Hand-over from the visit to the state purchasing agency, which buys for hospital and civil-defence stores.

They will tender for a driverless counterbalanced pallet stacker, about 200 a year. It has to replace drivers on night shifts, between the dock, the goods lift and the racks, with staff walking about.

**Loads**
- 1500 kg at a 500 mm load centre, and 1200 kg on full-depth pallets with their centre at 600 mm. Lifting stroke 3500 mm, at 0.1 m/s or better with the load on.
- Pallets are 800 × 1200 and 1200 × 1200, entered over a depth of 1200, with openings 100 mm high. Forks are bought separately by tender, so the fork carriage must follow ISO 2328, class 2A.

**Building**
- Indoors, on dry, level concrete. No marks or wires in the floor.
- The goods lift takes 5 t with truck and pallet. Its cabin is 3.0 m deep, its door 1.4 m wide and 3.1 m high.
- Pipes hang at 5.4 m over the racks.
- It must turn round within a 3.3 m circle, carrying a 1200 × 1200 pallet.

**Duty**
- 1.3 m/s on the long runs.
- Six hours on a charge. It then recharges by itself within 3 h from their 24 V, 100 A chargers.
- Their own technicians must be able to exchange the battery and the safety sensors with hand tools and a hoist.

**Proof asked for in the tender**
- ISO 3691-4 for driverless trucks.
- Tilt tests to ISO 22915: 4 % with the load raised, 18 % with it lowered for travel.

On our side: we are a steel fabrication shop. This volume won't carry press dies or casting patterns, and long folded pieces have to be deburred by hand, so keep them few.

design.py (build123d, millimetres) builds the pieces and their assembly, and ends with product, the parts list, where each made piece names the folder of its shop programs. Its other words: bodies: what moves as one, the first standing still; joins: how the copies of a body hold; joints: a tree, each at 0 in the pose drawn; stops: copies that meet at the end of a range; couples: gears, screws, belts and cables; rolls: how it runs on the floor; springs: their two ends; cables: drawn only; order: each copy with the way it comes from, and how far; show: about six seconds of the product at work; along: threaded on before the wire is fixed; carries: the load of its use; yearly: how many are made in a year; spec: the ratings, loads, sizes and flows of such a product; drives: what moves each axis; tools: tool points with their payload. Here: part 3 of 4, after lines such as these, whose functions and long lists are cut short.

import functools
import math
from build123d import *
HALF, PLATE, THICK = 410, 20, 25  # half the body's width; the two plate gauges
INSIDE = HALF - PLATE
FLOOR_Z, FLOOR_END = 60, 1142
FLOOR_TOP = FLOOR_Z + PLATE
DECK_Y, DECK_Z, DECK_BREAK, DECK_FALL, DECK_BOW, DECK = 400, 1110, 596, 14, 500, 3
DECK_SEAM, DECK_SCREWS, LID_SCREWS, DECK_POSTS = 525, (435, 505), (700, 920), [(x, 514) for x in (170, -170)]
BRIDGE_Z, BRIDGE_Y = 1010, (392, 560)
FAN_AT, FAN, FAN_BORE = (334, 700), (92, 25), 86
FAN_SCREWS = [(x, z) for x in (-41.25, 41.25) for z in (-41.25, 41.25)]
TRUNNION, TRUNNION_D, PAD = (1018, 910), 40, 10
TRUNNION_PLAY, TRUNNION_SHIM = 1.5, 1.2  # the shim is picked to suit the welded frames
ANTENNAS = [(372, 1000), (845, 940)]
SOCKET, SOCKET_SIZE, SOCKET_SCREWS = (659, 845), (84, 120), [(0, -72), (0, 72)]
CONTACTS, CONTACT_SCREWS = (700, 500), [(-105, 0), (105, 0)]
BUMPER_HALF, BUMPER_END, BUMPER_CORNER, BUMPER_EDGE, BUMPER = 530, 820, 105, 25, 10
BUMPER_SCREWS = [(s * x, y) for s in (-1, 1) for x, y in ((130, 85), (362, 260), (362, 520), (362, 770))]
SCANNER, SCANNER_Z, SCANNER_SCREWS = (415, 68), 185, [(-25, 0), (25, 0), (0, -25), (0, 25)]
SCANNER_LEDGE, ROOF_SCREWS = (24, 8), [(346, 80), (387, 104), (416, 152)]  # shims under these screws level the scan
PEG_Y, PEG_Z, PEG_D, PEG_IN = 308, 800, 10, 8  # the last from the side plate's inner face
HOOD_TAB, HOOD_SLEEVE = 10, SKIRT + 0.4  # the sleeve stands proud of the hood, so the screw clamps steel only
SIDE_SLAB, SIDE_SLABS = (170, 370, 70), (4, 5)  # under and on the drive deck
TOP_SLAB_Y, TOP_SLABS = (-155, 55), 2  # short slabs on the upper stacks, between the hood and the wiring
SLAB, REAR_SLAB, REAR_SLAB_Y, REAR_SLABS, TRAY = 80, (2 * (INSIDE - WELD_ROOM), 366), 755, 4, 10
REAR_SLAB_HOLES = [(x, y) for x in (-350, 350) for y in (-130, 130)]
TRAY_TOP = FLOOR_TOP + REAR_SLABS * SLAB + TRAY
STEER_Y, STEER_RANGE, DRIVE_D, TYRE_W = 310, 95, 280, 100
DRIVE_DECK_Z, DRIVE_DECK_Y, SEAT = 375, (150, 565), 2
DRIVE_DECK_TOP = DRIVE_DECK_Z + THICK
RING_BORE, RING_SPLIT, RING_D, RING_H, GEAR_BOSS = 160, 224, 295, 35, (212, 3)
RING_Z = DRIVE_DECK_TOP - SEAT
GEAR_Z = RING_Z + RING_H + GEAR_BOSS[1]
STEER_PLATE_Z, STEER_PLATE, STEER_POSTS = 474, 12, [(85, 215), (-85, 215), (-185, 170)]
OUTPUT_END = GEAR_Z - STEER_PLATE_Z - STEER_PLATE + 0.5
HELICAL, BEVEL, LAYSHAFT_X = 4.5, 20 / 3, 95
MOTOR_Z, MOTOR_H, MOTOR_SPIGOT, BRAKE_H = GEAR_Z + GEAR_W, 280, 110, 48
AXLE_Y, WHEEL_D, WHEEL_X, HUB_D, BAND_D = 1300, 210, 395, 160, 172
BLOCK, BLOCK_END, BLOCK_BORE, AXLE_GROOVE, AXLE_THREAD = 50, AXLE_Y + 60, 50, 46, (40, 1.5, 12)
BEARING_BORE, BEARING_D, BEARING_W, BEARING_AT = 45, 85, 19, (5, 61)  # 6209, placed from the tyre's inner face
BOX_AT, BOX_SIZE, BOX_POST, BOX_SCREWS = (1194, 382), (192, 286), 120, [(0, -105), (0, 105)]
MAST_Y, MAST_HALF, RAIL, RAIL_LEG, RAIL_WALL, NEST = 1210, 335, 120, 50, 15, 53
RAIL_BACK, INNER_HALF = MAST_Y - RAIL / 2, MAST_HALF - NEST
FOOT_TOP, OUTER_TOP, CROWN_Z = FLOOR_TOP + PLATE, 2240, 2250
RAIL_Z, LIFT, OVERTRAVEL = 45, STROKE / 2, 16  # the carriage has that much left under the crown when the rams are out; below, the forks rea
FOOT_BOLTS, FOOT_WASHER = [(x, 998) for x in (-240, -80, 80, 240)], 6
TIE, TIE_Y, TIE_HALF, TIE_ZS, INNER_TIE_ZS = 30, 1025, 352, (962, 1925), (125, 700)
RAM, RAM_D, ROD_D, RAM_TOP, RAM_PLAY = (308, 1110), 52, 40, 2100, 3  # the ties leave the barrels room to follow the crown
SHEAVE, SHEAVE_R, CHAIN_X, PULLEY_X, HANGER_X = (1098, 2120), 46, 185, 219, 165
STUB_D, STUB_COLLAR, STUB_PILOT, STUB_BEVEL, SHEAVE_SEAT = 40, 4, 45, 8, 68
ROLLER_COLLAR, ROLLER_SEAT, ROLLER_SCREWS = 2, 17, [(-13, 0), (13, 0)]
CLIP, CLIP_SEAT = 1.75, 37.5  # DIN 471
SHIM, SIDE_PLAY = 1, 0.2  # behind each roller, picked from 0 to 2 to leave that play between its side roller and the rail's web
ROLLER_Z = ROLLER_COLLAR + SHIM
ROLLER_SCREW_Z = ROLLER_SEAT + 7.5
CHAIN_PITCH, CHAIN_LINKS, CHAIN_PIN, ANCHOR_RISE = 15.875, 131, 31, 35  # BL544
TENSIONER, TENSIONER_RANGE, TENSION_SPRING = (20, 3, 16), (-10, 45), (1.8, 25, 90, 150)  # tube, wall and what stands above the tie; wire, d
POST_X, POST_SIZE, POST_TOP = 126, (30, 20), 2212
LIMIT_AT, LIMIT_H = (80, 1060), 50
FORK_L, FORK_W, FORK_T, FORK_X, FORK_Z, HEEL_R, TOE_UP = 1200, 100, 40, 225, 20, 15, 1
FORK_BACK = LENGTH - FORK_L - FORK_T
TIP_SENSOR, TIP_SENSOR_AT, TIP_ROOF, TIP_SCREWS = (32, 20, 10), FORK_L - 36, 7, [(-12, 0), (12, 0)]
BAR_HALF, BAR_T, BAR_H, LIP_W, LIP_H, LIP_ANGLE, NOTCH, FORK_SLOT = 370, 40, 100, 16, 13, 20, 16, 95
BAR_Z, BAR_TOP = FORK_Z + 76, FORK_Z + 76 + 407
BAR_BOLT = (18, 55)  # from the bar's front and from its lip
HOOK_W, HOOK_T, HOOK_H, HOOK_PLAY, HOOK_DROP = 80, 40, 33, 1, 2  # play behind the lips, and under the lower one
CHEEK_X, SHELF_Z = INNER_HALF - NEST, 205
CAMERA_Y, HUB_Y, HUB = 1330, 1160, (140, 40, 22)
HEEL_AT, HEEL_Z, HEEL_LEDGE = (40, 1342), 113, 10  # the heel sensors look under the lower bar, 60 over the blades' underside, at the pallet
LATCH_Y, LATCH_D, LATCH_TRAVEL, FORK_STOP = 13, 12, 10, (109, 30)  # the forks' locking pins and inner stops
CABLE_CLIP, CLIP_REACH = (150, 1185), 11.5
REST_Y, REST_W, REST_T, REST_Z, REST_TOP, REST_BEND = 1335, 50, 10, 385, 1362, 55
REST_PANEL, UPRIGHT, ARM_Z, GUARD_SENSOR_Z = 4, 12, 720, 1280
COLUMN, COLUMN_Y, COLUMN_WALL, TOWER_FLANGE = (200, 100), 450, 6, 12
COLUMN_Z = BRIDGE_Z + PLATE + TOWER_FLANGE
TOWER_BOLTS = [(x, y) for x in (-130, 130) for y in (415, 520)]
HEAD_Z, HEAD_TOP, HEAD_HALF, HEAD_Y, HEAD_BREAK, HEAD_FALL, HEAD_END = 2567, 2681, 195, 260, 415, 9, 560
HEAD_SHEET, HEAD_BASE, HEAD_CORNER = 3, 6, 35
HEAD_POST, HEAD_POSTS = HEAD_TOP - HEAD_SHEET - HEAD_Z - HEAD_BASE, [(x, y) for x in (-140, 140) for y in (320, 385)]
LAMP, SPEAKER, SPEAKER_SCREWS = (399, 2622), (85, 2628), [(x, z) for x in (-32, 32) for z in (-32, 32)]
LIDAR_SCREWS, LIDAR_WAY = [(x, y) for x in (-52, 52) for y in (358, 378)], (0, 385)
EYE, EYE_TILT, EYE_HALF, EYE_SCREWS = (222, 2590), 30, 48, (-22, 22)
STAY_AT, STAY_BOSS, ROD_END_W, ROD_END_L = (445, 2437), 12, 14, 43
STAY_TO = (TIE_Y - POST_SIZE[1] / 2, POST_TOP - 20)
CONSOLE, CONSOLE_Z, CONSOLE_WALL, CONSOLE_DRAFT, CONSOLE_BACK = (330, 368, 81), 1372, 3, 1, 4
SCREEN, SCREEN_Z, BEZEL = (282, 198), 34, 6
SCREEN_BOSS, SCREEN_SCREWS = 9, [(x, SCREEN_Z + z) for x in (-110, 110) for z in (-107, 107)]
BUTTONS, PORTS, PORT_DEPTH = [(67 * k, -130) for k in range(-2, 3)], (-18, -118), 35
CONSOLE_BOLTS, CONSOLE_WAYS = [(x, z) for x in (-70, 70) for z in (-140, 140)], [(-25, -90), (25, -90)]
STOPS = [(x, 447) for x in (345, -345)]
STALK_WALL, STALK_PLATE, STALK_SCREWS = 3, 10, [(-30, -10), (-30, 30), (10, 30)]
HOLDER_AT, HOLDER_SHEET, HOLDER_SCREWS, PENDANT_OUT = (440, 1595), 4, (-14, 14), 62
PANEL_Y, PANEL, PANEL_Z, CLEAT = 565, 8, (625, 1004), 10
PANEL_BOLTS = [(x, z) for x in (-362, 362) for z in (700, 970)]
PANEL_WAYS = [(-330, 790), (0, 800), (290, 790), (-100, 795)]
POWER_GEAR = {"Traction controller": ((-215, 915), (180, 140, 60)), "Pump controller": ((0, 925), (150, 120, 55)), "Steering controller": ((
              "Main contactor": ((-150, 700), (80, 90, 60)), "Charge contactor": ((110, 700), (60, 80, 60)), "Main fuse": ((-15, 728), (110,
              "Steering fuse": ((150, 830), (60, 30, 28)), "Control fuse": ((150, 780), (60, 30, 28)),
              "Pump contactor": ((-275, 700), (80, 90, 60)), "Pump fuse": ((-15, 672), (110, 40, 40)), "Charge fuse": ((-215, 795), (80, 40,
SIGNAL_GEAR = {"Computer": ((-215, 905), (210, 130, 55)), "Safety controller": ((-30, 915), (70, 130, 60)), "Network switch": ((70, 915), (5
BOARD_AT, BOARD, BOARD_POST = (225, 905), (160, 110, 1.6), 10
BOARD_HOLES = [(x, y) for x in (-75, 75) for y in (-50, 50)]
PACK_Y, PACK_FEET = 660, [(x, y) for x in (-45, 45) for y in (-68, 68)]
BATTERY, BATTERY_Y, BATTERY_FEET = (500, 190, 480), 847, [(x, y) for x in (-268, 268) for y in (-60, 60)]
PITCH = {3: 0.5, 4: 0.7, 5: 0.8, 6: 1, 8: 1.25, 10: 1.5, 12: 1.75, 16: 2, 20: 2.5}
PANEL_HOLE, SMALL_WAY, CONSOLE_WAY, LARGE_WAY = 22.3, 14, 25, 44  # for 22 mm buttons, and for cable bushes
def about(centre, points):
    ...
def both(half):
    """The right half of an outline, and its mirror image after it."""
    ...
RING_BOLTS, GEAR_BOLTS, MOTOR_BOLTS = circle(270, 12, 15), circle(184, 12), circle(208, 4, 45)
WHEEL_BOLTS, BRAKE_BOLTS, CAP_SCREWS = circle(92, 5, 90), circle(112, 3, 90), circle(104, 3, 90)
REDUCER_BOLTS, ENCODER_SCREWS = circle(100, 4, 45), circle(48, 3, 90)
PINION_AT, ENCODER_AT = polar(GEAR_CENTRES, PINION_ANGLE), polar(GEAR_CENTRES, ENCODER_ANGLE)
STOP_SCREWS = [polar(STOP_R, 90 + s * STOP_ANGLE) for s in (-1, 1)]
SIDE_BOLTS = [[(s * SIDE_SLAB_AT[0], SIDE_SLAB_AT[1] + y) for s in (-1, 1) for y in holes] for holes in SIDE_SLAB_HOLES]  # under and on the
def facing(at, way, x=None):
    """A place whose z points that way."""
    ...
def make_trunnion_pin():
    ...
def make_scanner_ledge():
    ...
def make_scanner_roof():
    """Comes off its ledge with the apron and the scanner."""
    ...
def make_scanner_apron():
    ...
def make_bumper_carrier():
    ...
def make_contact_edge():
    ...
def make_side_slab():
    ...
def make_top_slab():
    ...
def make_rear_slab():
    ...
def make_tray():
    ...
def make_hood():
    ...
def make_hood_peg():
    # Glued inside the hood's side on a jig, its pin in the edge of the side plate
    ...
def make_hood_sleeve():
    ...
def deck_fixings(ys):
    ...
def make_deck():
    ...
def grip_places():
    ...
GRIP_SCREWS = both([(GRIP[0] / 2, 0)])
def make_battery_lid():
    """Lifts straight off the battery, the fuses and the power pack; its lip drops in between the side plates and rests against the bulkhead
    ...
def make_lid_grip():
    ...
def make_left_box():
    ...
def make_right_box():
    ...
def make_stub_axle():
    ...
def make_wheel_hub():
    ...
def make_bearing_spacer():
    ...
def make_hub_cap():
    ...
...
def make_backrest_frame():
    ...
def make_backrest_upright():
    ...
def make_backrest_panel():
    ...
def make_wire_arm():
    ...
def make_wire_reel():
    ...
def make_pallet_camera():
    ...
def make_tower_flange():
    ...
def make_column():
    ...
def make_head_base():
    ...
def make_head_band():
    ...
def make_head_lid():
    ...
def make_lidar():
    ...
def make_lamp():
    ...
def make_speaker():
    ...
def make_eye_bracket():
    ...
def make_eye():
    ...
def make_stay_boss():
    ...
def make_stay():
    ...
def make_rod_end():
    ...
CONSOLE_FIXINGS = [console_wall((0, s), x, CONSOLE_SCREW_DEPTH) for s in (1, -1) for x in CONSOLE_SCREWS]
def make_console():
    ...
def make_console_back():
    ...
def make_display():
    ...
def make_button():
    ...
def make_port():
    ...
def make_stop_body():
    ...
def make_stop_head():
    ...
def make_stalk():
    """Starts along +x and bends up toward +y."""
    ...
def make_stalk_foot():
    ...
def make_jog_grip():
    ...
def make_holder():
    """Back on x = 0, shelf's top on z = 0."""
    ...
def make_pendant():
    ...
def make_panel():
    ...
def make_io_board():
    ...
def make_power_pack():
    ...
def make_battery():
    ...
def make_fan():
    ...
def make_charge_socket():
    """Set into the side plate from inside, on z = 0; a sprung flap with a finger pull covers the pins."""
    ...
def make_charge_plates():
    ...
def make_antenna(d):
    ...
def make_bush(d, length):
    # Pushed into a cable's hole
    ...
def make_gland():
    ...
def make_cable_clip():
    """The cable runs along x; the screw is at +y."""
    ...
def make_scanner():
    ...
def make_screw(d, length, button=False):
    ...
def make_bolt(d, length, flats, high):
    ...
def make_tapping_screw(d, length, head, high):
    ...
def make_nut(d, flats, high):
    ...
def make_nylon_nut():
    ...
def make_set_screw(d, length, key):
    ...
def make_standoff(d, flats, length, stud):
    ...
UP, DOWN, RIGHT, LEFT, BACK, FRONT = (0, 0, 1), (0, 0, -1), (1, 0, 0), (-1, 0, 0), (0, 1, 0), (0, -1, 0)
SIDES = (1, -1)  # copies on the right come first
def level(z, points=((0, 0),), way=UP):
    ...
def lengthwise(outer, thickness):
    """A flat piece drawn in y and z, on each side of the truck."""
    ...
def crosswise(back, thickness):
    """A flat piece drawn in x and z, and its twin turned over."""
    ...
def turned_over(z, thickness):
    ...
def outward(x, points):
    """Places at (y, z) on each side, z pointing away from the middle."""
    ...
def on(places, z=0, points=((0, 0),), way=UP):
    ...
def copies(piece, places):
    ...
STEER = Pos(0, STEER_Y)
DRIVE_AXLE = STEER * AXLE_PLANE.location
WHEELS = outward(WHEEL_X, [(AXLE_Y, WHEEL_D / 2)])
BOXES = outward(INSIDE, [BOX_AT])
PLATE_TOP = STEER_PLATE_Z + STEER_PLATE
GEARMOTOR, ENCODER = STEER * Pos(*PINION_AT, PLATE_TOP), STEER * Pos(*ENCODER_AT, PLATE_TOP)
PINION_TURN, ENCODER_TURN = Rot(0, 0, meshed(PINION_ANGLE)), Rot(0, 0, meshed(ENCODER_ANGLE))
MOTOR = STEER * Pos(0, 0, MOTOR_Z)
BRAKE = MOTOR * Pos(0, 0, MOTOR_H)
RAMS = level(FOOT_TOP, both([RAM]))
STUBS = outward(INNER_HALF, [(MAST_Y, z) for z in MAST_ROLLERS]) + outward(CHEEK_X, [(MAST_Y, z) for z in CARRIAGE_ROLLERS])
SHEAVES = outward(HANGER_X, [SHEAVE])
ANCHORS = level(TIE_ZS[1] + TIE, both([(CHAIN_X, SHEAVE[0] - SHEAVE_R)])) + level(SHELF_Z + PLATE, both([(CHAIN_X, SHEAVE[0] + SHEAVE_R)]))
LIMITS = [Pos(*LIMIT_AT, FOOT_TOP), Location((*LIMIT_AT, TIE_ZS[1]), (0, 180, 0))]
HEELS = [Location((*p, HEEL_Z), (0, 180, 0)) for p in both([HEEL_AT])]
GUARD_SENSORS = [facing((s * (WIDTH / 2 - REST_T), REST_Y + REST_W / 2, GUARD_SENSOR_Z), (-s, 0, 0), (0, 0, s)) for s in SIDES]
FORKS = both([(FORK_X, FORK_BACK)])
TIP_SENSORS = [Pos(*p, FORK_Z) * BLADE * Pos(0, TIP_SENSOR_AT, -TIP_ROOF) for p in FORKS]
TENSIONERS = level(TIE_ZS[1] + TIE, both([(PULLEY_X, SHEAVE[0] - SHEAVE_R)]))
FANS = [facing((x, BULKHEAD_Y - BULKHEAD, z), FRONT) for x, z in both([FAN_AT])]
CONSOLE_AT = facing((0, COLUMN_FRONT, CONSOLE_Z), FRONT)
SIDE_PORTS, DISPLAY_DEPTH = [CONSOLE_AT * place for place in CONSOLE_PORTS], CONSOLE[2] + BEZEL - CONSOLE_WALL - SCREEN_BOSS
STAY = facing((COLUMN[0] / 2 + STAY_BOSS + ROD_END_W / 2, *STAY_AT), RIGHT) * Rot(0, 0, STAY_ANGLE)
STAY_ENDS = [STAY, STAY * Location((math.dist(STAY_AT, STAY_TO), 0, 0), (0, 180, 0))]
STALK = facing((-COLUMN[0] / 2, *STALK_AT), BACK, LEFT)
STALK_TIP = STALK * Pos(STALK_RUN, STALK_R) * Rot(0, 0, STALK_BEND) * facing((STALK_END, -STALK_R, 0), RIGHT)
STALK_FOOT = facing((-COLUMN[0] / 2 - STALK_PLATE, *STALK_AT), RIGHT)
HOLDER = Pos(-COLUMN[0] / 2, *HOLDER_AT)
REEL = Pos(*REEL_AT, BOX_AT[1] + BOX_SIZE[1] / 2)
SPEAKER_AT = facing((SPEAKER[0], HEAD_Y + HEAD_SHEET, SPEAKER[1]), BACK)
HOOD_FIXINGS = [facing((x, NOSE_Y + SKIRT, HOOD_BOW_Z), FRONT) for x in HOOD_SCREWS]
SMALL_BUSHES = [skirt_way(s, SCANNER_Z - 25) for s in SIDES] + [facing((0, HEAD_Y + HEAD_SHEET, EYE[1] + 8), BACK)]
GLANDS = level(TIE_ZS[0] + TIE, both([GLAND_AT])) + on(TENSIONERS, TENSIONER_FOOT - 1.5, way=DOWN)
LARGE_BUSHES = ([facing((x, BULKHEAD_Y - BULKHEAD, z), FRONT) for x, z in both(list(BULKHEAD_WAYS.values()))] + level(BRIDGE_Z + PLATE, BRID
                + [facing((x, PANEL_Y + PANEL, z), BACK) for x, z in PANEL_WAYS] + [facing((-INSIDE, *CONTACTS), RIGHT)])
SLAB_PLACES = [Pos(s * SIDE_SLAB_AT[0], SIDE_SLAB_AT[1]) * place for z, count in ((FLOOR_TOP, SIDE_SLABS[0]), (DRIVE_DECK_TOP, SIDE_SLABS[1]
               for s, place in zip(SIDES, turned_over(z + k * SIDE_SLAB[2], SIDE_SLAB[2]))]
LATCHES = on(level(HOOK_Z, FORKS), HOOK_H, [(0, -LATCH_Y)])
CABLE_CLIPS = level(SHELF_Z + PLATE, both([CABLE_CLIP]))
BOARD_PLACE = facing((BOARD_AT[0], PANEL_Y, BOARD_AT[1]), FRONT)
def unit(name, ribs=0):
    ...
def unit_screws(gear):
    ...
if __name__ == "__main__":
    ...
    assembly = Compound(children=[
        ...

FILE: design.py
        *copies(make_scanner_roof(), turned_over(SCANNER_Z, 5)),  # Scanner roof
        *copies(make_scanner_apron(), turned_over(SCANNER_Z - 48, 48)),  # Scanner apron
        *copies(make_scanner_ledge(), turned_over(SCANNER_Z - SCANNER_LEDGE[1], SCANNER_LEDGE[1])),  # Scanner ledge
        *copies(make_screw(6, 12, True), level(SCANNER_Z + 5, both(ROOF_SCREWS))),  # Roof screw
        *copies(make_scanner(), level(SCANNER_Z, both([SCANNER]))),  # Scanner
        *copies(make_screw(4, 12), on(level(SCANNER_Z + 5, both([SCANNER])), 0, SCANNER_SCREWS)),  # Scanner screw
        Pos(0, 0, FLOOR_Z - BUMPER) * make_bumper_carrier(),  # Bumper carrier-1
        Pos(0, 0, FLOOR_Z - BUMPER - 6) * make_contact_edge(),  # Contact edge-1
        *copies(make_screw(10, 25), level(FLOOR_Z - BUMPER, BUMPER_SCREWS, DOWN)),  # Bumper screw
        *copies(make_side_slab(), SLAB_PLACES[:-2 * TOP_SLABS]),  # Side ballast
        *copies(make_top_slab(), SLAB_PLACES[-2 * TOP_SLABS:]),  # Top ballast
        *copies(make_screw(20, 300), level(FLOOR_TOP + SIDE_SLABS[0] * SIDE_SLAB[2], SIDE_BOLTS[0])),  # Lower ballast bolt
        *copies(make_bolt(20, 520, 30, 12.5), level(DRIVE_DECK_TOP + (SIDE_SLABS[1] + TOP_SLABS) * SIDE_SLAB[2], SIDE_BOLTS[1])),  # Upper ballast bolt
        *copies(make_rear_slab(), [Pos(0, REAR_SLAB_Y, FLOOR_TOP + k * SLAB) for k in range(REAR_SLABS)]),  # Rear ballast
        Pos(0, REAR_SLAB_Y, TRAY_TOP - TRAY) * make_tray(),  # Tray-1
        *copies(make_bolt(20, 350, 30, 12.5), level(TRAY_TOP, about((0, REAR_SLAB_Y), REAR_SLAB_HOLES))),  # Rear ballast bolt

        *copies(make_stub_axle(), WHEELS),  # Stub axle
        *copies(make_set_screw(10, 35, 5), [facing((s * (INSIDE - BLOCK / 2), AXLE_Y + AXLE_GROOVE / 2 + 35, WHEEL_D / 2), BACK) for s in SIDES]),  # Axle set screw
        *copies(make_wheel_hub(), WHEELS),  # Wheel hub
        *copies(make_ring(HUB_D - 0.08, BAND_D, 0, TYRE_W), WHEELS),  # Tyre band
        *copies(make_tyre(WHEEL_D, BAND_D), WHEELS),  # Load tyre
        *copies(make_ring(BEARING_BORE, 64.9, 0, BEARING_W), [w * Pos(0, 0, z) for z in BEARING_AT for w in WHEELS]),  # Wheel bearing inner
        *copies(make_ring(65, BEARING_D, 0, BEARING_W), [w * Pos(0, 0, z) for z in BEARING_AT for w in WHEELS]),  # Wheel bearing outer
        *copies(make_bearing_spacer(), WHEELS),  # Bearing spacer
        *copies(make_locknut(), on(WHEELS, BEARING_AT[1] + BEARING_W)),  # Wheel locknut
        *copies(make_hub_cap(), on(WHEELS, TYRE_W)),  # Hub cap
        *copies(make_screw(6, 16, True), on(WHEELS, TYRE_W + 4, CAP_SCREWS)),  # Cap screw
        *copies(make_standoff(8, 13, BOX_POST, 12), [facing((s * INSIDE, *p), (s, 0, 0)) for s in SIDES for p in about(BOX_AT, BOX_SCREWS)]),  # Box standoff
        BOXES[0] * make_right_box(),  # Right box-1
        BOXES[1] * make_left_box(),  # Left box-1
        *copies(make_screw(8, 12, True), on(BOXES, BOX_POST + 2, BOX_SCREWS)),  # Box screw
        REEL * make_wire_reel(),  # Height encoder-1
        *copies(make_screw(5, 10), on([REEL], -2, [(0, -24), (0, 24)], DOWN)),  # Height encoder screw

        STEER * Pos(0, 0, RING_Z) * make_slewing_outer(),  # Slewing ring outer-1
        STEER * Pos(0, 0, RING_Z) * make_slewing_inner(),  # Slewing ring inner-1
        *copies(make_screw(10, 45), on([STEER], RING_Z + RING_H - 11, RING_BOLTS)),  # Slewing ring bolt
        *copies(make_screw(16, 20), on([STEER], DRIVE_DECK_Z, STOP_SCREWS, DOWN)),  # Steering stop
        STEER * make_gearbox_case(),  # Gearbox case-1
        STEER * make_gearbox_input(),  # Gearbox input-1
        STEER * Pos(LAYSHAFT_X, 0) * make_gearbox_layshaft(),  # Gearbox layshaft-1
        DRIVE_AXLE * make_gearbox_output(),  # Gearbox output-1
        DRIVE_AXLE * make_drive_rim(),  # Drive rim-1
        DRIVE_AXLE * Pos(0, 0, -TYRE_W / 2) * make_tyre(DRIVE_D, 230),  # Drive tyre-1
        *copies(make_screw(12, 40), on([DRIVE_AXLE], -8, WHEEL_BOLTS, DOWN)),  # Wheel bolt
        STEER * Pos(0, 0, GEAR_Z) * make_steering_gear(),  # Steering gear-1
        *copies(make_screw(10, 70), on([STEER], MOTOR_Z - 11, GEAR_BOLTS)),  # Gear bolt
        MOTOR * make_traction_motor(),  # Traction motor-1
        MOTOR * make_traction_rotor(),  # Traction rotor-1
        *copies(make_screw(10, 35), on([MOTOR], 14, MOTOR_BOLTS)),  # Motor bolt
        BRAKE * make_brake(),  # Brake-1
        BRAKE * make_brake_disc(),  # Brake disc-1
        *copies(make_screw(6, 60), on([BRAKE], BRAKE_H, BRAKE_BOLTS)),  # Brake screw
        BRAKE * Pos(0, 0, BRAKE_H) * make_motor_encoder(),  # Motor encoder-1
        BRAKE * Pos(0, 0, BRAKE_H) * make_motor_encoder_hub(),  # Motor encoder hub-1
        *copies(make_screw(4, 10), on([BRAKE], BRAKE_H + 3, [(-34, 0), (34, 0)])),  # Motor encoder screw
        *copies(make_steering_post(), on([STEER], DRIVE_DECK_TOP, STEER_POSTS)),  # Steering post
        STEER * Pos(0, 0, STEER_PLATE_Z) * make_steering_plate(),  # Steering plate-1
        *copies(make_screw(10, 110), on([STEER], PLATE_TOP, STEER_POSTS)),  # Steering plate bolt
        GEARMOTOR * make_gearmotor_case(),  # Steering motor-1
        GEARMOTOR * make_gearmotor_rotor(),  # Steering rotor-1
        GEARMOTOR * PINION_TURN * make_gearmotor_output(),  # Steering output-1
        *copies(make_screw(6, 25), on([GEARMOTOR], -STEER_PLATE, REDUCER_BOLTS, DOWN)),  # Steering motor screw
        STEER * Pos(*PINION_AT, GEAR_Z) * PINION_TURN * make_steering_pinion(),  # Steering pinion-1
        STEER * Pos(*PINION_AT, GEAR_Z - 2) * make_ring(8.4, 30, 0, 2),  # Pinion washer-1
        STEER * facing((*PINION_AT, GEAR_Z - 2), DOWN) * make_screw(8, 16),  # Pinion screw-1
        ENCODER * make_angle_encoder(),  # Angle encoder-1
        ENCODER * ENCODER_TURN * make_angle_encoder_shaft(),  # Angle encoder shaft-1
        ENCODER * Pos(0, 0, -34) * ENCODER_TURN * make_encoder_pinion(),  # Encoder pinion-1
        ENCODER * Pos(0, 0, -35.2) * make_ring(4.3, 15, 0, 1.2),  # Encoder washer-1
        ENCODER * facing((0, 0, -35.2), DOWN) * make_screw(4, 10),  # Encoder pinion screw-1
        *copies(make_screw(4, 18), on([ENCODER], -STEER_PLATE, ENCODER_SCREWS, DOWN)),  # Angle encoder screw

        Pos(0, 0, FLOOR_TOP) * make_mast_foot(),  # Mast foot-1
        *copies(make_outer_rail(), [Location((s * MAST_HALF, MAST_Y, RAIL_Z), (0, 0, s * 90)) for s in SIDES]),  # Outer rail
        *copies(make_outer_tie(), [Pos(0, 0, z) for z in TIE_ZS]),  # Outer tie
        *copies(make_mast_lug(), lengthwise(MAST_HALF + THICK, THICK)),  # Mast lug
        Pos(0, 0, TIE_ZS[1] + TIE) * make_right_guard(),  # Right guard-1
        Pos(0, 0, TIE_ZS[1] + TIE) * make_left_guard(),  # Left guard-1
        Pos(POST_X + POST_SIZE[0] / 2, STAY_TO[0], TIE_ZS[0]) * make_stay_post(),  # Stay post-1
        *copies(make_ring(17, 40, 0, FOOT_WASHER), level(FOOT_TOP, FOOT_BOLTS)),  # Mast washer
        *copies(make_screw(16, 45), level(FOOT_TOP + FOOT_WASHER, FOOT_BOLTS)),  # Mast bolt
        *copies(make_trunnion_pin(), outward(HALF + PAD, [TRUNNION])),  # Trunnion pin
        *copies(make_ring(TRUNNION_D + 0.1, 50, -TRUNNION_SHIM, 0), outward(MAST_HALF, [TRUNNION])),  # Trunnion shim
        *copies(make_circlip(), outward(MAST_HALF - TRUNNION_PLAY - 0.05 - CLIP, [TRUNNION])),  # Trunnion circlip
        *copies(make_ram_barrel(), RAMS),  # Lift cylinder
        *copies(make_ram_rod(), RAMS),  # Lift rod
        *copies(make_screw(12, 35), on(RAMS, -PLATE, way=DOWN)),  # Cylinder screw
        *copies(make_screw(12, 40), level(CROWN_Z + PLATE, both([RAM]))),  # Rod screw
        *copies(make_burst_valve(), [ram * facing((0, -RAM_D / 2, 34), FRONT) for ram in RAMS]),  # Burst valve
        *copies(make_block_sensor(LIMIT_H), LIMITS),  # Limit switch
        *copies(make_screw(5, 16), on(LIMITS, 6, [(-13, 0), (13, 0)])),  # Limit switch screw
        *copies(make_inner_rail(), [Location((s * INNER_HALF, MAST_Y, RAIL_Z), (0, 0, s * 90)) for s in SIDES]),  # Inner rail
        *copies(make_inner_tie(), [turned_over(INNER_TIE_ZS[0], THICK)[1], Pos(0, 0, INNER_TIE_ZS[1])]),  # Inner tie
        Pos(0, 0, CROWN_Z) * make_crown_plate(),  # Crown plate-1
        Pos(0, 0, CROWN_Z + PLATE) * make_crown_skirt(),  # Crown skirt-1
        *copies(make_sheave_hanger(), lengthwise(HANGER_X, THICK)),  # Sheave hanger
        *copies(make_sheave_stub(), SHEAVES),  # Sheave stub

        *copies(make_race(32), on(SHEAVES, STUB_COLLAR)),  # Sheave race
        *copies(make_sheave(), on(SHEAVES, STUB_COLLAR)),  # Sheave
        *copies(make_cable_pulley(), on(SHEAVES, STUB_COLLAR + 32.2)),  # Cable pulley
        *copies(make_circlip(), on(SHEAVES, STUB_COLLAR + SHEAVE_SEAT + 0.05)),  # Sheave circlip
        *copies(make_roller_stub(), STUBS),  # Roller stub
        *copies(make_ring(STUB_D, 50, -SHIM, 0), on(STUBS, ROLLER_Z)),  # Roller shim
        *copies(make_roller_race(), on(STUBS, ROLLER_Z)),  # Roller race
        *copies(make_roller(), on(STUBS, ROLLER_Z)),  # Roller
        *copies(make_screw(6, 20), on(STUBS, ROLLER_Z + ROLLER_SCREW_Z, ROLLER_SCREWS)),  # Roller screw
        *copies(make_chain_anchor(), on(ANCHORS, ANCHOR_RISE)),  # Chain anchor
        *copies(make_chain_end(), on(ANCHORS, ANCHOR_RISE)),  # Lift chain
        *copies(make_nut(16, 24, 14.8), ANCHORS + on(ANCHORS[:2], -TIE, way=DOWN) + on(ANCHORS[2:], -PLATE, way=DOWN)),  # Anchor nut
        *copies(make_gland(), GLANDS),  # Mast gland
        *copies(make_tensioner_tube(), TENSIONERS),  # Tensioner tube
        *copies(make_tensioner_clip(), on(TENSIONERS, 0.05 - TENSIONER_RANGE[0])),  # Tensioner circlip
        *copies(make_tension_spring(), on(TENSIONERS, TENSIONER_FOOT)),  # Tension spring
        *copies(make_ring(16.2, 28, -1.5, 0), on(TENSIONERS, TENSIONER_FOOT)),  # Spring washer

        *copies(make_cheek(), lengthwise(CHEEK_X, THICK)),  # Cheek
        Pos(0, 0, SHELF_Z) * make_carriage_shelf(),  # Carriage shelf-1
        Pos(0, 0, HEEL_Z) * make_sensor_ledge(),  # Sensor ledge-1
        Pos(0, FORK_BACK, BAR_TOP) * make_upper_bar(),  # Upper bar-1
        Location((0, FORK_BACK, BAR_Z), (0, 180, 0)) * make_lower_bar(),  # Lower bar-1
        *copies(make_fork(), level(FORK_Z, FORKS)),  # Fork
        *copies(make_fork_latch(), LATCHES),  # Fork latch
        *copies(make_fork_pin(), LATCHES),  # Fork pin
        *copies(make_tip_sensor(), TIP_SENSORS),  # Tip sensor
        *copies(make_screw(3, 12), on(TIP_SENSORS, 3.5 - TIP_SENSOR[2], TIP_SCREWS, DOWN)),  # Tip sensor screw
        *copies(make_screw(10, 12), level(BAR_TOP - LIP_H, both([(FORK_STOP[0], FORK_BACK - FORK_STOP[1])]))),  # Fork stop
        *copies(make_cable_clip(), CABLE_CLIPS),  # Cable clip
        *copies(make_screw(4, 10, True), on(CABLE_CLIPS, 2.4, [(0, CLIP_REACH)])),  # Clip screw
        facing((0, REST_Y + REST_W / 2, 0), FRONT) * make_backrest_frame(),  # Backrest frame-1
        *copies(make_backrest_upright(), lengthwise(BAR_HALF + UPRIGHT, UPRIGHT)),  # Backrest upright
        crosswise(REST_Y + REST_W + REST_PANEL, REST_PANEL)[0] * make_backrest_panel(),  # Backrest panel-1
        Pos(0, 0, ARM_Z) * make_wire_arm(),  # Wire arm-1
        *copies(make_screw(12, 30, True), outward(BAR_HALF + UPRIGHT, [(FORK_BACK - BAR_BOLT[0], z) for z in (BAR_Z + BAR_BOLT[1], BAR_TOP - BAR_BOLT[1])])),  # Backrest bolt
        Pos(0, CAMERA_Y, SHELF_Z + PLATE) * make_pallet_camera(),  # Pallet camera-1
        *copies(make_block_sensor(45), HEELS + GUARD_SENSORS),  # Load sensor
        unit("Sensor hub"),  # Sensor hub-1
        *copies(make_screw(5, 16), on(HEELS + GUARD_SENSORS, 6, [(-13, 0), (13, 0)]) + level(SHELF_Z + PLATE + 6, [(-58, CAMERA_Y), (58, CAMERA_Y)]) + unit_screws(["Sensor hub"])),  # Sensor screw

        Pos(0, PACK_Y, TRAY_TOP) * make_power_pack(),  # Power pack-1
        Pos(0, BATTERY_Y, TRAY_TOP) * make_battery(),  # Battery-1
        *copies(make_screw(8, 16), level(TRAY_TOP + 7, about((0, PACK_Y), PACK_FEET) + about((0, BATTERY_Y), BATTERY_FEET))),  # Tray screw
        crosswise(PANEL_Y + PANEL, PANEL)[0] * make_panel(),  # Panel-1
        *copies(make_screw(8, 16), [facing((x, PANEL_Y + PANEL, z), BACK) for x, z in PANEL_BOLTS]),  # Panel bolt
        unit("Traction controller", 9),  # Traction controller-1
        unit("Pump controller", 7),  # Pump controller-1
        unit("Steering controller", 7),  # Steering controller-1
        unit("Main contactor"),  # Main contactor-1
        unit("Charge contactor"),  # Charge contactor-1
        unit("Main fuse"),  # Main fuse-1
        unit("Converter", 6),  # Converter-1
        unit("Steering fuse"),  # Steering fuse-1
        unit("Control fuse"),  # Control fuse-1
        unit("Pump contactor"),  # Pump contactor-1
        unit("Pump fuse"),  # Pump fuse-1
        unit("Charge fuse"),  # Charge fuse-1
        unit("Computer", 12),  # Computer-1
        unit("Safety controller"),  # Safety controller-1
        unit("Network switch"),  # Network switch-1
        *copies(make_screw(5, 12), unit_screws(POWER_GEAR) + unit_screws(SIGNAL_GEAR)),  # Unit screw
        *copies(make_standoff(3, 5.5, BOARD_POST, 5), on([BOARD_PLACE], 0, BOARD_HOLES)),  # Board standoff
        BOARD_PLACE * Pos(0, 0, BOARD_POST) * make_io_board(),  # IO board-1
        *copies(make_screw(3, 6), on([BOARD_PLACE], BOARD_POST + BOARD[2], BOARD_HOLES)),  # Board screw
        *copies(make_fan(), FANS),  # Fan
        *copies(make_screw(4, 35), on(FANS, FAN[1], FAN_SCREWS)),  # Fan screw
        facing((INSIDE, *SOCKET), RIGHT) * make_charge_socket(),  # Charge socket-1
        *copies(make_screw(6, 12), [facing((INSIDE - 4, *p), LEFT) for p in about(SOCKET, SOCKET_SCREWS)]),  # Socket screw
        facing((-HALF, *CONTACTS), LEFT) * make_charge_plates(),  # Charge plates-1
        *copies(make_screw(8, 30), [facing((-HALF - 18, *p), LEFT) for p in about(CONTACTS, CONTACT_SCREWS)]),  # Charge plate screw
        *copies(make_bush(SMALL_WAY, 5), SMALL_BUSHES),  # Small bush
        *copies(make_bush(CONSOLE_WAY, CONSOLE_BACK + COLUMN_WALL + 2), on([CONSOLE_AT], CONSOLE_BACK, CONSOLE_WAYS)),  # Console bush
        *copies(make_bush(LARGE_WAY, 8), LARGE_BUSHES),  # Large bush
        *copies(make_antenna(56), outward(HALF, ANTENNAS[:1])),  # Wifi antenna
        *copies(make_antenna(44), outward(HALF, ANTENNAS[1:])),  # Remote antenna

        Pos(0, 0, BRIDGE_Z + PLATE) * make_tower_flange(),  # Tower flange-1
        Pos(0, COLUMN_Y, COLUMN_Z) * make_column(),  # Column-1
        *copies(make_screw(12, 30), level(COLUMN_Z, TOWER_BOLTS)),  # Tower bolt
        Pos(0, 0, HEAD_Z) * make_head_base(),  # Head base-1
        Location() * make_head_band(),  # Head band-1
        *copies(make_standoff(6, 10, HEAD_POST, 6), level(HEAD_Z + HEAD_BASE, HEAD_POSTS)),  # Head standoff
        Location() * make_head_lid(),  # Head lid-1
        *copies(make_screw(6, 12, True), level(HEAD_TOP, HEAD_POSTS)),  # Lid screw
        Pos(0, 0, HEAD_TOP) * make_lidar(),  # Lidar-1
        *copies(make_screw(5, 16, True), level(HEAD_TOP + 4, LIDAR_SCREWS)),  # Lidar screw
        *copies(make_nylon_nut(), level(HEAD_TOP - HEAD_SHEET, LIDAR_SCREWS, DOWN)),  # Lidar nut
        *copies(make_lamp(), outward(HEAD_HALF, [LAMP])),  # Lamp
        *copies(make_nut(22, 27, 4), outward(HEAD_HALF - HEAD_SHEET - 4, [LAMP])),  # Lamp nut
        SPEAKER_AT * make_speaker(),  # Speaker-1
        *copies(make_screw(4, 12, True), on([SPEAKER_AT], -HEAD_SHEET, SPEAKER_SCREWS, DOWN)),  # Speaker screw
        Pos(0, HEAD_Y, EYE[1]) * make_eye_bracket(),  # Camera bracket-1
        Location((0, *EYE), (EYE_TILT, 0, 0)) * make_eye(),  # Obstacle camera-1
        *copies(make_screw(5, 12, True), [facing((x, HEAD_Y - 2, EYE[1] + 8), FRONT) for x in EYE_SCREWS]),  # Bracket screw
        *copies(make_nylon_nut(), [facing((x, HEAD_Y + HEAD_SHEET, EYE[1] + 8), BACK) for x in EYE_SCREWS]),  # Bracket nut
        *copies(make_screw(5, 10, True), outward(EYE_HALF + 2, [EYE])),  # Camera screw
        facing((COLUMN[0] / 2, *STAY_AT), RIGHT) * make_stay_boss(),  # Stay boss-1
        STAY * facing((ROD_END_L - 15, 0, 0), RIGHT) * make_stay(),  # Stay-1
        *copies(make_rod_end(), STAY_ENDS),  # Rod end
        *copies(make_nut(10, 16, 5), [end * facing((ROD_END_L, 0, 0), RIGHT) for end in STAY_ENDS]),  # Stay nut
        *copies(make_screw(10, 25), on(STAY_ENDS, ROD_END_W / 2)),  # Stay bolt
        CONSOLE_AT * make_console_back(),  # Console back-1
        *copies(make_screw(6, 10), on([CONSOLE_AT], CONSOLE_BACK, CONSOLE_BOLTS)),  # Console bolt
        CONSOLE_AT * make_console(),  # Console-1
        *copies(make_screw(4, 8, True), [CONSOLE_AT * place for place in CONSOLE_FIXINGS]),  # Console screw
        CONSOLE_AT * Pos(0, SCREEN_Z, DISPLAY_DEPTH) * make_display(),  # Display-1
        *copies(make_tapping_screw(2.9, 9.5, 5.6, 2.4), on([CONSOLE_AT], DISPLAY_DEPTH - 3, SCREEN_SCREWS, DOWN)),  # Display screw
        *copies(make_button(), on([CONSOLE_AT], CONSOLE[2], BUTTONS)),  # Button
        *copies(make_nut(22, 27, 4), on([CONSOLE_AT], CONSOLE[2] - CONSOLE_WALL - 4, BUTTONS)),  # Button nut
        *copies(make_port(), SIDE_PORTS),  # Service port
        *copies(make_nut(22, 27, 4), on(SIDE_PORTS, -CONSOLE_WALL - 4)),  # Port nut
        STALK_FOOT * make_stalk_foot(),  # Stalk foot-1
        STALK * make_stalk(),  # Stalk-1
        STALK_TIP * make_jog_grip(),  # Jog grip-1
        HOLDER * make_holder(),  # Pendant holder-1
        HOLDER * Pos(-PENDANT_OUT, 0) * make_pendant(),  # Pendant-1
        *copies(make_screw(6, 16, True), on([STALK_FOOT], 0, STALK_SCREWS, DOWN)),  # Stalk screw
        *copies(make_screw(6, 10, True), [HOLDER * facing((-HOLDER_SHEET, u, -35), LEFT) for u in HOLDER_SCREWS]),  # Holder screw

        Location() * make_deck(),  # Deck-1
        *copies(make_standoff(6, 10, DECK_Z - BRIDGE_Z - PLATE, 10), level(BRIDGE_Z + PLATE, DECK_POSTS)),  # Deck standoff
        Location() * make_battery_lid(),  # Battery lid-1
        *copies(make_lid_grip(), on(grip_places(), DECK)),  # Lid grip
        *copies(make_screw(5, 12, True), on(grip_places(), 0, GRIP_SCREWS, DOWN)),  # Grip screw
        *copies(make_screw(6, 12, True), on(level(DECK_Z, DECK_POSTS) + deck_fixings(DECK_SCREWS + LID_SCREWS), DECK)),  # Deck screw
        *copies(make_stop_body(), level(DECK_Z + DECK, STOPS)),  # Stop button
        *copies(make_stop_head(), level(DECK_Z + DECK, STOPS)),  # Stop button head
        *copies(make_nut(22, 27, 4), level(DECK_Z - 4, STOPS)),  # Stop button nut
        Location() * make_hood(),  # Hood-1
        *copies(make_hood_peg(), [Location((s * (INSIDE + PEG_IN), PEG_Y, PEG_Z), (0, 90 - s * 90, 0)) for s in SIDES]),  # Hood peg
        *copies(make_hood_sleeve(), HOOD_FIXINGS),  # Hood sleeve
        *copies(make_ring(8.4, 16, 0, 1.6), on(HOOD_FIXINGS, HOOD_SLEEVE)),  # Hood washer
        *copies(make_screw(8, 20, True), on(HOOD_FIXINGS, HOOD_SLEEVE + 1.6)),  # Hood screw
    ])


# ---------------------------------------------------------------- Product

PAINT, ZINC, BLACK, S355, S235 = "#2e2e31 paint", "zinc steel", "black plastic", "structural steel S355", "mild steel S235"
MADE = {
    (S355, PAINT): ["Floor", "Right side", "Left side", "Leg", "Axle block", "Bulkhead", "Drive deck", "Bridge", "Bridge ledge", "Cleat", "Trunnion pad", "Mast foot", "Outer rail", "Outer tie", "Mast lug",
                    "Stay post", "Inner rail", "Inner tie", "Crown plate", "Sheave hanger", "Cheek", "Carriage shelf", "Upper bar", "Lower bar", "Wheel hub",
                    "Backrest upright", "Tower flange", "Column", "Stay boss", "Stalk foot", "Stalk"],
    (S235, PAINT): ["Skirt", "Hood tab", "Scanner roof", "Scanner apron", "Scanner ledge", "Bumper carrier", "Side ballast", "Top ballast", "Rear ballast", "Tray", "Hub cap", "Right box", "Left box", "Right guard", "Left guard",
                    "Crown skirt", "Backrest frame", "Backrest panel", "Wire arm", "Sensor ledge", "Head base", "Head band", "Head lid", "Camera bracket", "Console back", "Pendant holder", "Deck", "Battery lid"],
    (S235, ZINC): ["Bearing spacer", "Steering post", "Steering plate"],
    (S235, "blackened steel"): ["Stay", "Tensioner tube"],
    ("spring steel", "blackened spring steel"): ["Tension spring"],
    (S355, "steel"): ["Sheave stub", "Roller stub"],
    ("alloy steel 42CrMo4", "steel"): ["Stub axle", "Steering gear"],
    ("case-hardening steel 16MnCr5", "steel"): ["Steering pinion"],
    ("steel C45", "blackened steel"): ["Trunnion pin"],
    ("aluminium 5052-H32", "aluminium"): ["Panel"],
    ("acetal (POM)", BLACK): ["Encoder pinion", "Cable pulley"],
    ("ABS", "#3a3b3f plastic"): ["Console"],
    ("ABS", "white plastic"): ["Hood", "Hood peg"],
    ("FR4", "green plastic"): ["IO board"],
}
SCREWS = {  # screws into metal are set with medium threadlocker, except those of the covers
    "ISO4762": {"Scanner screw": "M4x12", "Bumper screw": "M10x25", "Lower ballast bolt": "M20x300", "Height encoder screw": "M5x10", "Slewing ring bolt": "M10x45",
                "Steering stop": "M16x20", "Wheel bolt": "M12x40", "Gear bolt": "M10x70", "Motor bolt": "M10x35", "Brake screw": "M6x60", "Motor encoder screw": "M4x10", "Steering plate bolt": "M10x110",
                "Steering motor screw": "M6x25", "Pinion screw": "M8x16", "Angle encoder screw": "M4x18", "Mast bolt": "M16x45", "Cylinder screw": "M12x35", "Rod screw": "M12x40",
                "Limit switch screw": "M5x16", "Roller screw": "M6x20", "Bridge bolt": "M12x40", "Sensor screw": "M5x16", "Tray screw": "M8x16", "Panel bolt": "M8x16", "Unit screw": "M5x12", "Encoder pinion screw": "M4x10",
                "Board screw": "M3x6", "Socket screw": "M6x12", "Charge plate screw": "M8x30", "Tower bolt": "M12x30", "Stay bolt": "M10x25", "Console bolt": "M6x10", "Fork stop": "M10x12",
                "Fan screw": "M4x35", "Tip sensor screw": "M3x12"},
    "ISO7380": {"Cap screw": "M6x16", "Box screw": "M8x12", "Lid screw": "M6x12", "Lidar screw": "M5x16", "Speaker screw": "M4x12", "Camera screw": "M5x10", "Bracket screw": "M5x12", "Deck screw": "M6x12",
                "Stalk screw": "M6x16", "Holder screw": "M6x10", "Hood screw": "M8x20", "Console screw": "M4x8", "Clip screw": "M4x10", "Roof screw": "M6x12", "Grip screw": "M5x12"},
    "ISO4026": {"Axle set screw": "M10x35"},
    "ISO4032": {"Anchor nut": "M16"},
    "ISO4035": {"Stay nut": "M10"},
    "ISO7040": {"Lidar nut": "M5", "Bracket nut": "M5"},
    "ISO7089": {"Hood washer": "M8"},
    "TAPPING": {"Display screw": "2.9x9.5"},
}


def bought(name, grams, material="steel", finish="steel", threads=()):
    return {"bought": name, "grams": grams, "material": material, "finish": finish} | ({"threads": list(threads)} if threads else {})


def thread(d, z0, z1, points=((0, 0),), male=False, pitch=None, plane=Plane.XY):
    spot = lambda p, z: [round(v, 3) for v in plane.from_local_coords((*p, z))]
    return [{"male": male, "d": d, "pitch": pitch or PITCH[d], "from": spot(p, z0), "to": spot(p, z1)} for p in points]


def standoff(d, length, stud, grams):
    return bought(f"hexagon standoff M{d} x {length:g}, male and female", grams, "steel", ZINC, thread(d, 0, -stud, male=True) + thread(d, length, length - 2.2 * d))


GEARBOX, GEARMOTOR_NAME = "helical and bevel wheel gearbox 30:1, 2000 kg wheel load", "servo motor 24 V 600 W with encoder and planetary gearbox 50:1"
TRACTION_MOTOR, SPRING_BRAKE, SLEWING_RING = "AC traction motor 24 V 2.6 kW 3100 rpm", "spring-applied brake 21 N m, 24 V 30 W", "crossed roller bearing RU228G, 160 x 295 x 35"
CYLINDER, MAST_ROLLER, CHAIN_SHEAVE = "single-acting hydraulic lift cylinder 40 x 1750, 210 bar", "combined mast roller bearing 40 x 89.5 x 30 with side roller, sealed, C0 65 kN", "leaf chain sheave bearing 40 x 102 x 32, sealed"
STOP_BUTTON, BEARING, PANEL_NUT = "emergency stop button 22 mm, head 40, 2 NC, turn to release", "ball bearing 6209-2RS C4, 45 x 85 x 19", bought("panel nut M22 x 1.5", 6, "brass", "nickel", thread(22, 0, 4, pitch=1.5))
LOAD_TYRE, FORK_LATCH = "press-on polyurethane tyre 210 x 100 x 160 on a steel band, 2000 kg", "index plunger M20x1.5, pin 12, travel 10, with rest position"
FORK = "forged sensor fork ISO 2328 class 2A, 100 x 40 x 1200, 1250 kg at 500, proof-loaded, with hooks, tip pocket and cable groove"
CHAIN = f"leaf chain BL544, {CHAIN_LINKS} pitches, 66 kN, with an M16 anchor bolt pinned to each end"
MOTOR_ENCODER, ANGLE_ENCODER = "hollow-shaft safety encoder, two outputs of 1024 lines, PL d, 12 mm, 5 V", "absolute multi-turn safety encoder 58 mm, CANopen Safety, 24 V"
CONTACTOR = "contactor 24 V 400 A, 700 A for 60 s, with blow-outs and mirror contact, coil 12 W"
CIRCLIP = bought("shaft circlip DIN 471 40 x 1.75, groove 37.5 x 1.85", 6, "spring steel", "blackened spring steel") | {"flexible": True}
BOUGHT = {
    "Scanner": bought("safety laser scanner 270 degrees, 24 V 4 W", 450, "aluminium", "#18181a plastic", thread(4, 0, -10, SCANNER_SCREWS)),
    "Contact edge": bought("safety contact edge 25 x 22, 8.2 kohm, made to length", 1300, "rubber EPDM", "black rubber"),
    "Rear ballast bolt": bought("hexagon bolt DIN 931 M20 x 350, 8.8", 930, finish=ZINC, threads=thread(20, -285, -350, male=True)),
    "Upper ballast bolt": bought("hexagon bolt DIN 931 M20 x 520, 8.8", 1350, finish=ZINC, threads=thread(20, -455, -520, male=True)),
    "Backrest bolt": bought("button head screw ISO 7380 M12 x 30, 10.9", 35, finish="blackened steel", threads=thread(12, 0, -30, male=True)),
    "Mast washer": bought("heavy washer DIN 7349 17 x 40 x 6", 48, finish=ZINC),
    "Tyre band": bought(LOAD_TYRE, 2450, finish="blackened steel"),
    "Load tyre": bought(LOAD_TYRE, 1350, "polyurethane", "#232325 plastic"),
    "Wheel bearing inner": bought(BEARING, 190), "Wheel bearing outer": bought(BEARING, 230),
    "Wheel locknut": bought("self-locking shaft nut KM8, M40 x 1.5", 85, threads=thread(40, 0, 9, pitch=1.5)),
    "Box standoff": standoff(8, BOX_POST, 12, 135), "Deck standoff": standoff(6, DECK_Z - BRIDGE_Z - PLATE, 10, 52), "Board standoff": standoff(3, BOARD_POST, 5, 2), "Head standoff": standoff(6, HEAD_POST, 6, 68),
    "Height encoder": bought("draw-wire safety encoder 4 m, CANopen Safety, 24 V", 900, "aluminium", BLACK, thread(5, 0, 10, [(0, -24), (0, 24)])),
    "Slewing ring outer": bought(SLEWING_RING, 6600), "Slewing ring inner": bought(SLEWING_RING, 4800),
    "Gearbox case": bought(GEARBOX, 31000, "cast iron", "grey paint", thread(10, NECK_TOP, NECK_TOP - 22, GEAR_BOLTS)),
    "Gearbox input": bought(GEARBOX, 700), "Gearbox layshaft": bought(GEARBOX, 4300),
    "Gearbox output": bought(GEARBOX, 7000, threads=thread(12, 8, 33, WHEEL_BOLTS)),
    "Drive rim": bought("polyurethane drive wheel 280 x 100, 5 holes", 9500, "cast iron", "grey paint"), "Drive tyre": bought("polyurethane drive wheel 280 x 100, 5 holes", 2400, "polyurethane", "#8a3b20 plastic"),
    "Traction motor": bought(TRACTION_MOTOR, 21000, "aluminium", "aluminium", thread(6, MOTOR_H, MOTOR_H - 16, BRAKE_BOLTS)), "Traction rotor": bought(TRACTION_MOTOR, 10000),
    "Brake": bought(SPRING_BRAKE, 2900, finish="blackened steel", threads=thread(4, BRAKE_H, BRAKE_H - 9, [(-34, 0), (34, 0)])), "Brake disc": bought(SPRING_BRAKE, 250),
    "Motor encoder": bought(MOTOR_ENCODER, 150, "aluminium", BLACK), "Motor encoder hub": bought(MOTOR_ENCODER, 40),
    "Steering motor": bought(GEARMOTOR_NAME, 5200, "aluminium", "black paint", thread(6, 0, 18, REDUCER_BOLTS)), "Steering rotor": bought(GEARMOTOR_NAME, 1100),
    "Steering output": bought(GEARMOTOR_NAME, 1200, threads=thread(8, OUTPUT_END, OUTPUT_END + 19)),
    "Pinion washer": bought("wide washer 8.4 x 30 x 2", 10, finish=ZINC),
    "Angle encoder": bought(ANGLE_ENCODER, 300, "aluminium", "aluminium", thread(4, 0, 8, ENCODER_SCREWS)), "Angle encoder shaft": bought(ANGLE_ENCODER, 50, threads=thread(4, -33.7, -22)),
    "Trunnion shim": bought("shim washer DIN 988 40 x 50 x 1.2", 7), "Trunnion circlip": CIRCLIP, "Sheave circlip": CIRCLIP,
    "Tensioner circlip": bought("shaft circlip DIN 471 20 x 1.2, groove 19 x 1.3", 1.3, "spring steel", "blackened spring steel") | {"flexible": True}, "Spring washer": bought("washer 16.2 x 28 x 1.5", 5, finish=ZINC),
    "Lift cylinder": bought(CYLINDER, 12500, finish=PAINT, threads=thread(12, 0, 18) + thread(16.66, RAM_D / 2, 13, [(0, 34)], pitch=1.337, plane=Plane.XZ)),
    "Lift rod": bought(CYLINDER, 20800, finish="chrome", threads=thread(12, CROWN_Z - FOOT_TOP, CROWN_Z - FOOT_TOP - 25)),
    "Burst valve": bought("hose-burst valve G3/8, 12 L/min", 70, finish=ZINC, threads=thread(16.66, 0, -11, male=True, pitch=1.337)),
    "Limit switch": bought("inductive limit sensor 24 V PNP, range 8 mm, M12 socket", 70, "PBT", BLACK), "Load sensor": bought("photoelectric distance sensor 24 V PNP, M12 socket", 50, "PBT", BLACK),
    "Sheave race": bought(CHAIN_SHEAVE, 350), "Sheave": bought(CHAIN_SHEAVE, 900, finish="blackened steel"),
    "Roller race": bought(MAST_ROLLER, 500), "Roller": bought(MAST_ROLLER, 820), "Roller shim": bought("shim washer DIN 988 40 x 50 x 1", 6),
    "Chain anchor": bought(CHAIN, 350, finish="blackened steel", threads=thread(16, 0, -140, male=True)),
    "Lift chain": bought(CHAIN, 50, finish="blackened steel"),  # the end links' weight; the run between them, 2.8 kg a chain, isn't counted
    "Fork": bought(FORK, 49100, "alloy steel 42CrMo4", PAINT, thread(3, -TIP_ROOF, 0, about((0, TIP_SENSOR_AT), TIP_SCREWS), plane=Plane(BLADE))
                   + thread(20, HOOK_H, LIP_H - 1, [(0, -LATCH_Y)], pitch=1.5, plane=Plane(UPPER_HOOK))),
    "Tip sensor": bought("fork-tip photoelectric sensor 24 V, self-testing, range 1 m, with lead and M8 plug", 20, "PBT", BLACK),
    "Fork latch": bought(FORK_LATCH, 48, finish=ZINC, threads=thread(20, -1, -20, male=True, pitch=1.5)), "Fork pin": bought(FORK_LATCH, 100, finish="blackened steel"),
    "Mast gland": bought("cable gland M16 x 1.5, for 5 to 10 mm", 25, "brass", "nickel", thread(16, 0, -8, male=True, pitch=1.5)), "Cable clip": bought("P-clip for a 6 mm cable, nylon, 10 wide, hole 4.4", 0.7, "PA6", BLACK),
    "Sensor hub": bought("passive sensor distributor 24 V, 6 ports", 200, "PBT", "yellow plastic"),
    "Pallet camera": bought("time-of-flight 3D camera, Ethernet, 24 V 10 W", 550, "aluminium", BLACK),
    "Power pack": bought("hydraulic power pack 24 V 3 kW, 170 bar, 8 L tank, with relief, check and proportional lowering valves and a two-channel pressure sensor", 32000, finish="grey paint"),
    "Battery": bought("lithium iron phosphate battery 24 V 230 Ah with BMS, protection and thermistors, woken by a charger, 700 A for 10 s, 640 A plug", 80000, finish="#27496d paint"),
    "Traction controller": bought("AC motor controller 24 V 350 A, CANopen, with precharge and safe torque off", 2000, "aluminium", BLACK), "Pump controller": bought("DC pump controller 24 V 275 A, CANopen, with precharge and safe torque off", 1400, "aluminium", BLACK),
    "Steering controller": bought("servo drive 24 V 70 A, CANopen, with precharge and safe torque off", 800, "aluminium", BLACK),
    "Main contactor": bought(CONTACTOR, 1300, "PBT", BLACK), "Pump contactor": bought(CONTACTOR, 1300, "PBT", BLACK), "Charge contactor": bought("contactor 24 V 250 A, coil 12 W", 650, "PBT", BLACK),
    "Main fuse": bought("slow fuse 355 A in a covered holder", 200, "PBT", BLACK), "Pump fuse": bought("slow fuse 250 A in a covered holder", 200, "PBT", BLACK), "Charge fuse": bought("fuse 125 A in a covered holder", 130, "PBT", BLACK),
    "Fan": bought("fan 92 x 25, 24 V 4 W, 100 m3/h, with finger guards", 140, "PBT", BLACK), "Lid grip": bought("bow handle 120 x 36, M5", 40, "aluminium", "black paint", thread(5, 0, 12, GRIP_SCREWS)),
    "Converter": bought("DC converter 24 V to 24 V 300 W, common negative, current limited, with remote on and off", 700, "aluminium", "aluminium"),
    "Steering fuse": bought("fuse 60 A in a covered holder", 60, "PBT", BLACK), "Control fuse": bought("fuse 20 A in a covered holder", 60, "PBT", BLACK),
    "Computer": bought("fanless navigation computer 24 V 35 W", 1800, "aluminium", "aluminium"), "Safety controller": bought("safety controller 24 V 8 W, two channels, with speed monitor, analogue inputs and CANopen Safety", 550, "PC", "yellow plastic"),
    "Network switch": bought("Ethernet switch 8 ports with PoE, 24 V 4 W", 350, "aluminium", "#27496d paint"),
    "Charge socket": bought("charging socket 24 V 160 A, finger-proof, with pilot contact and flap", 500, "PA6", "#3a3b3f plastic"), "Charge plates": bought("charging contact block 2 poles 150 A", 1100, "PA6", "copper"),
    "Wifi antenna": bought("Wi-Fi puck antenna, M16 stud", 90, "ABS", BLACK, thread(16, 0, -18, male=True)), "Remote antenna": bought("radio remote puck antenna, M16 stud", 60, "ABS", BLACK, thread(16, 0, -18, male=True)),
    "Lidar": bought("3D navigation lidar, Ethernet, 24 V 12 W", 1100, "aluminium", "#2a2a2d paint"),
    "Lamp": bought("LED status lamp 62 mm, 24 V 2 W, M22", 60, "PC", "#b5e6ee plastic", thread(22, 0, -24, male=True, pitch=1.5)), "Lamp nut": PANEL_NUT,
    "Speaker": bought("voice annunciator speaker 24 V 5 W", 180, "ABS", BLACK, thread(4, 0, 10, SPEAKER_SCREWS)),
    "Obstacle camera": bought("3D obstacle camera, USB, 5 V 3 W", 250, "aluminium", "#18181a plastic", [t for s in SIDES for t in thread(5, s * EYE_HALF, s * (EYE_HALF - 10), plane=Plane.YZ)]),
    "Rod end": bought("rod end M10, female", 75, finish="blackened steel", threads=thread(10, ROD_END_L, ROD_END_L - 22, plane=Plane.YZ)),
    "Display": bought("touch display 10 inch, 24 V 10 W", 1200, "glass", "#1b2f55 plastic"),
    "Button": bought("lit push button 22 mm, 24 V", 25, "stainless steel", "stainless steel", thread(22, 0, -16, male=True, pitch=1.5)), "Button nut": PANEL_NUT,
    "Service port": bought("RJ45 panel socket M22", 20, "PA6", BLACK, thread(22, 0, -22, male=True, pitch=1.5)), "Port nut": PANEL_NUT,
    "Jog grip": bought("control grip with thumb rocker and two-channel enabling switch, for 22 mm tube", 180, "PA6", BLACK),
    "Pendant": bought("radio remote control with its own battery", 350, "ABS", "#e0b820 plastic"),
    "Stop button": bought(STOP_BUTTON, 50, "PA6", "yellow plastic", thread(22, 0, -13, male=True, pitch=1.5)), "Stop button head": bought(STOP_BUTTON, 15, "PA6", "#d0261c plastic"), "Stop button nut": PANEL_NUT,
    "Hood sleeve": bought("flanged steel compression limiter M8, 11 x 8", 6, finish=ZINC), "Encoder washer": bought("wide washer 4.3 x 15 x 1.2", 2, finish=ZINC),
    **{f"{size} bush": bought(f"push-in rubber cable bush for a {d} mm hole", d // 7, "rubber EPDM", "black rubber") for size, d in (("Small", SMALL_WAY), ("Console", CONSOLE_WAY), ("Large", LARGE_WAY))},
}


def some(name, *numbers):
    return [f"{name}-{k}" for k in numbers]


def every(name, count=1):
    return some(name, *range(1, count + 1))


def one(*names):
    return [f"{name}-1" for name in names]


def two(*names):
    return [copy for name in names for copy in every(name, 2)]


def side(k, *names):
    return [f"{name}-{k}" for name in names]


def joined(how, first, others):
    return [[first, other, how] for other in others]


def hinge(name, base, place, moves=None):
    return {"name": name, "type": "hinge", "on": base, "moves": moves or name, "at": [round(v, 3) for v in place.position], "axis": [round(v, 6) for v in Plane(place).z_dir]}


def put(what, way=UP, travel=300):
    return {"put": what, "from": list(way), "travel": travel}


def bring(what, *moves):
    return {"put": what, "path": [list(move) for move in moves]}


def from_sides(names, travel=300, way=1):
    return [put(side(k, *names), (way * s, 0, 0), travel) for k, s in enumerate(SIDES, 1)]


def halves(name, count, travel=200, way=1):
    return [put(some(name, *range(1 + k * count // 2, 1 + (k + 1) * count // 2)), (way * s, 0, 0), travel) for k, s in enumerate(SIDES)]


def group(name, *steps):
    return {"group": name, "steps": list(steps)}


def rollers(first, s):
    """Two rollers on to their stubs, and their screws."""
    return put(some("Roller race", first, first + 1) + some("Roller", first, first + 1), (s, 0, 0)), put(some("Roller screw", *range(2 * first - 1, 2 * first + 3)), (s, 0, 0))


HANDS = {1: "right", 2: "left"}
BODIES = {
    "chassis": ["Floor-1"],
    "steering": one("Slewing ring inner", "Gearbox case", "Steering gear", "Traction motor", "Brake", "Motor encoder") + every("Gear bolt", 12) + every("Motor bolt", 4) + every("Brake screw", 3) + two("Motor encoder screw"),
    "drive wheel": one("Gearbox output", "Drive rim", "Drive tyre") + every("Wheel bolt", 5),
    "layshaft": one("Gearbox layshaft"),
    "traction rotor": one("Gearbox input", "Traction rotor", "Brake disc", "Motor encoder hub"),
    "steering pinion": one("Steering output", "Steering pinion", "Pinion washer", "Pinion screw"),
    "steering rotor": one("Steering rotor"),
    "angle pinion": one("Angle encoder shaft", "Encoder pinion", "Encoder washer", "Encoder pinion screw"),
    "inner mast": one("Crown plate", "Crown skirt") + some("Roller stub", 1, 2, 3, 4) + some("Roller shim", 1, 2, 3, 4) + some("Roller race", 1, 2, 3, 4) + every("Roller screw", 8)
    + two("Inner rail", "Inner tie", "Sheave hanger", "Sheave stub", "Sheave race", "Sheave circlip", "Lift rod", "Rod screw"),
    "carriage": one("Carriage shelf", "Sensor ledge", "Upper bar", "Lower bar", "Backrest frame", "Backrest panel", "Wire arm", "Pallet camera", "Sensor hub") + two("Cheek", "Fork stop", "Cable clip", "Clip screw", "Backrest upright")
    + some("Roller stub", 5, 6, 7, 8) + some("Roller shim", 5, 6, 7, 8) + some("Roller race", 5, 6, 7, 8) + some("Roller screw", *range(9, 17)) + some("Chain anchor", 3, 4) + some("Lift chain", 3, 4) + some("Anchor nut", 3, 4, 7, 8)
    + every("Backrest bolt", 4) + every("Load sensor", 4) + every("Sensor screw", 14),
    **{f"roller {k}": some("Roller", k) for k in range(1, 9)},
}

for k, hand in HANDS.items():
    BODIES |= {f"{hand} wheel": side(k, "Wheel hub", "Tyre band", "Load tyre", "Hub cap") + some("Wheel bearing outer", k, k + 2) + some("Cap screw", 3 * k - 2, 3 * k - 1, 3 * k),
               f"{hand} sheave": side(k, "Sheave"), f"{hand} pulley": side(k, "Cable pulley"), f"{hand} stop": side(k, "Stop button head"),
               f"{hand} fork": side(k, "Fork", "Fork latch", "Tip sensor") + some("Tip sensor screw", 2 * k - 1, 2 * k), f"{hand} latch": side(k, "Fork pin"),
               f"{hand} tensioner": side(k, "Tensioner tube", "Tensioner circlip", "Spring washer") + some("Mast gland", k + 2)}

JOINS = [  # MAG fillet welds
    *joined("weld", "Floor-1", one("Right side", "Left side", "Skirt", "Bulkhead") + two("Axle block")),
    *[join for k, plate in ((1, "Right side-1"), (2, "Left side-1")) for join in joined("weld", plate, one("Bulkhead", "Drive deck") + side(k, "Bridge ledge", "Leg", "Axle block", "Cleat", "Trunnion pad"))],
    *joined("weld", "Skirt-1", two("Hood tab", "Scanner ledge")),
    *joined("weld", "Mast foot-1", two("Outer rail")),
    *joined("weld", "Stay post-1", two("Outer tie")),
    *joined("weld", "Outer tie-1", two("Mast lug")),  # fillets of 12 inside, as far as the holes for the cylinders, and of 6.5 along the outside
    *joined("weld", "Outer tie-2", one("Right guard", "Left guard")),
    *joined("weld", "Crown plate-1", one("Crown skirt") + two("Inner rail", "Sheave hanger")),
    *joined("weld", "Column-1", one("Tower flange", "Head base", "Stay boss")),
    *joined("weld", "Backrest frame-1", two("Backrest upright") + one("Backrest panel")),
    ["Head base-1", "Head band-1", "weld"], ["Stalk-1", "Stalk foot-1", "weld"], ["Wire arm-1", "Backrest upright-1", "weld"], ["Sensor ledge-1", "Lower bar-1", "weld"],
    ["Contact edge-1", "Bumper carrier-1", "glue"],
    ["Motor encoder hub-1", "Traction rotor-1", "press"],
    ["Jog grip-1", "Stalk-1", "glue"], *joined("glue", "Hood-1", two("Hood peg")), ["Pendant-1", "Pendant holder-1", "rests"],
    *[[f"Small bush-{k}", wall, "press"] for k, wall in enumerate(["Skirt-1"] * 2 + ["Head band-1"], 1)],
    *[[f"Large bush-{k}", wall, "press"] for k, wall in enumerate(["Bulkhead-1"] * 4 + ["Bridge-1"] * 2 + ["Panel-1"] * len(PANEL_WAYS) + ["Left side-1"], 1)], *joined("press", "Console back-1", two("Console bush")),
]
for k in HANDS:
    JOINS += [
        *joined("weld", f"Outer rail-{k}", two("Outer tie") + side(k, "Mast lug")),
        *joined("weld", f"Inner rail-{k}", two("Inner tie") + some("Roller stub", 2 * k - 1, 2 * k)),
        *joined("weld", f"Cheek-{k}", one("Carriage shelf", "Upper bar", "Lower bar") + some("Roller stub", 2 * k + 3, 2 * k + 4)),
        *joined("press", f"Wheel hub-{k}", side(k, "Tyre band") + some("Wheel bearing outer", k, k + 2)),
        [*side(k, "Scanner roof", "Scanner apron"), "weld"], [*side(k, "Sheave hanger", "Sheave stub"), "weld"], [f"Backrest upright-{k}", "Backrest panel-1", "weld"],
        [*side(k, "Stub axle", "Axle block"), "press"],
    ]
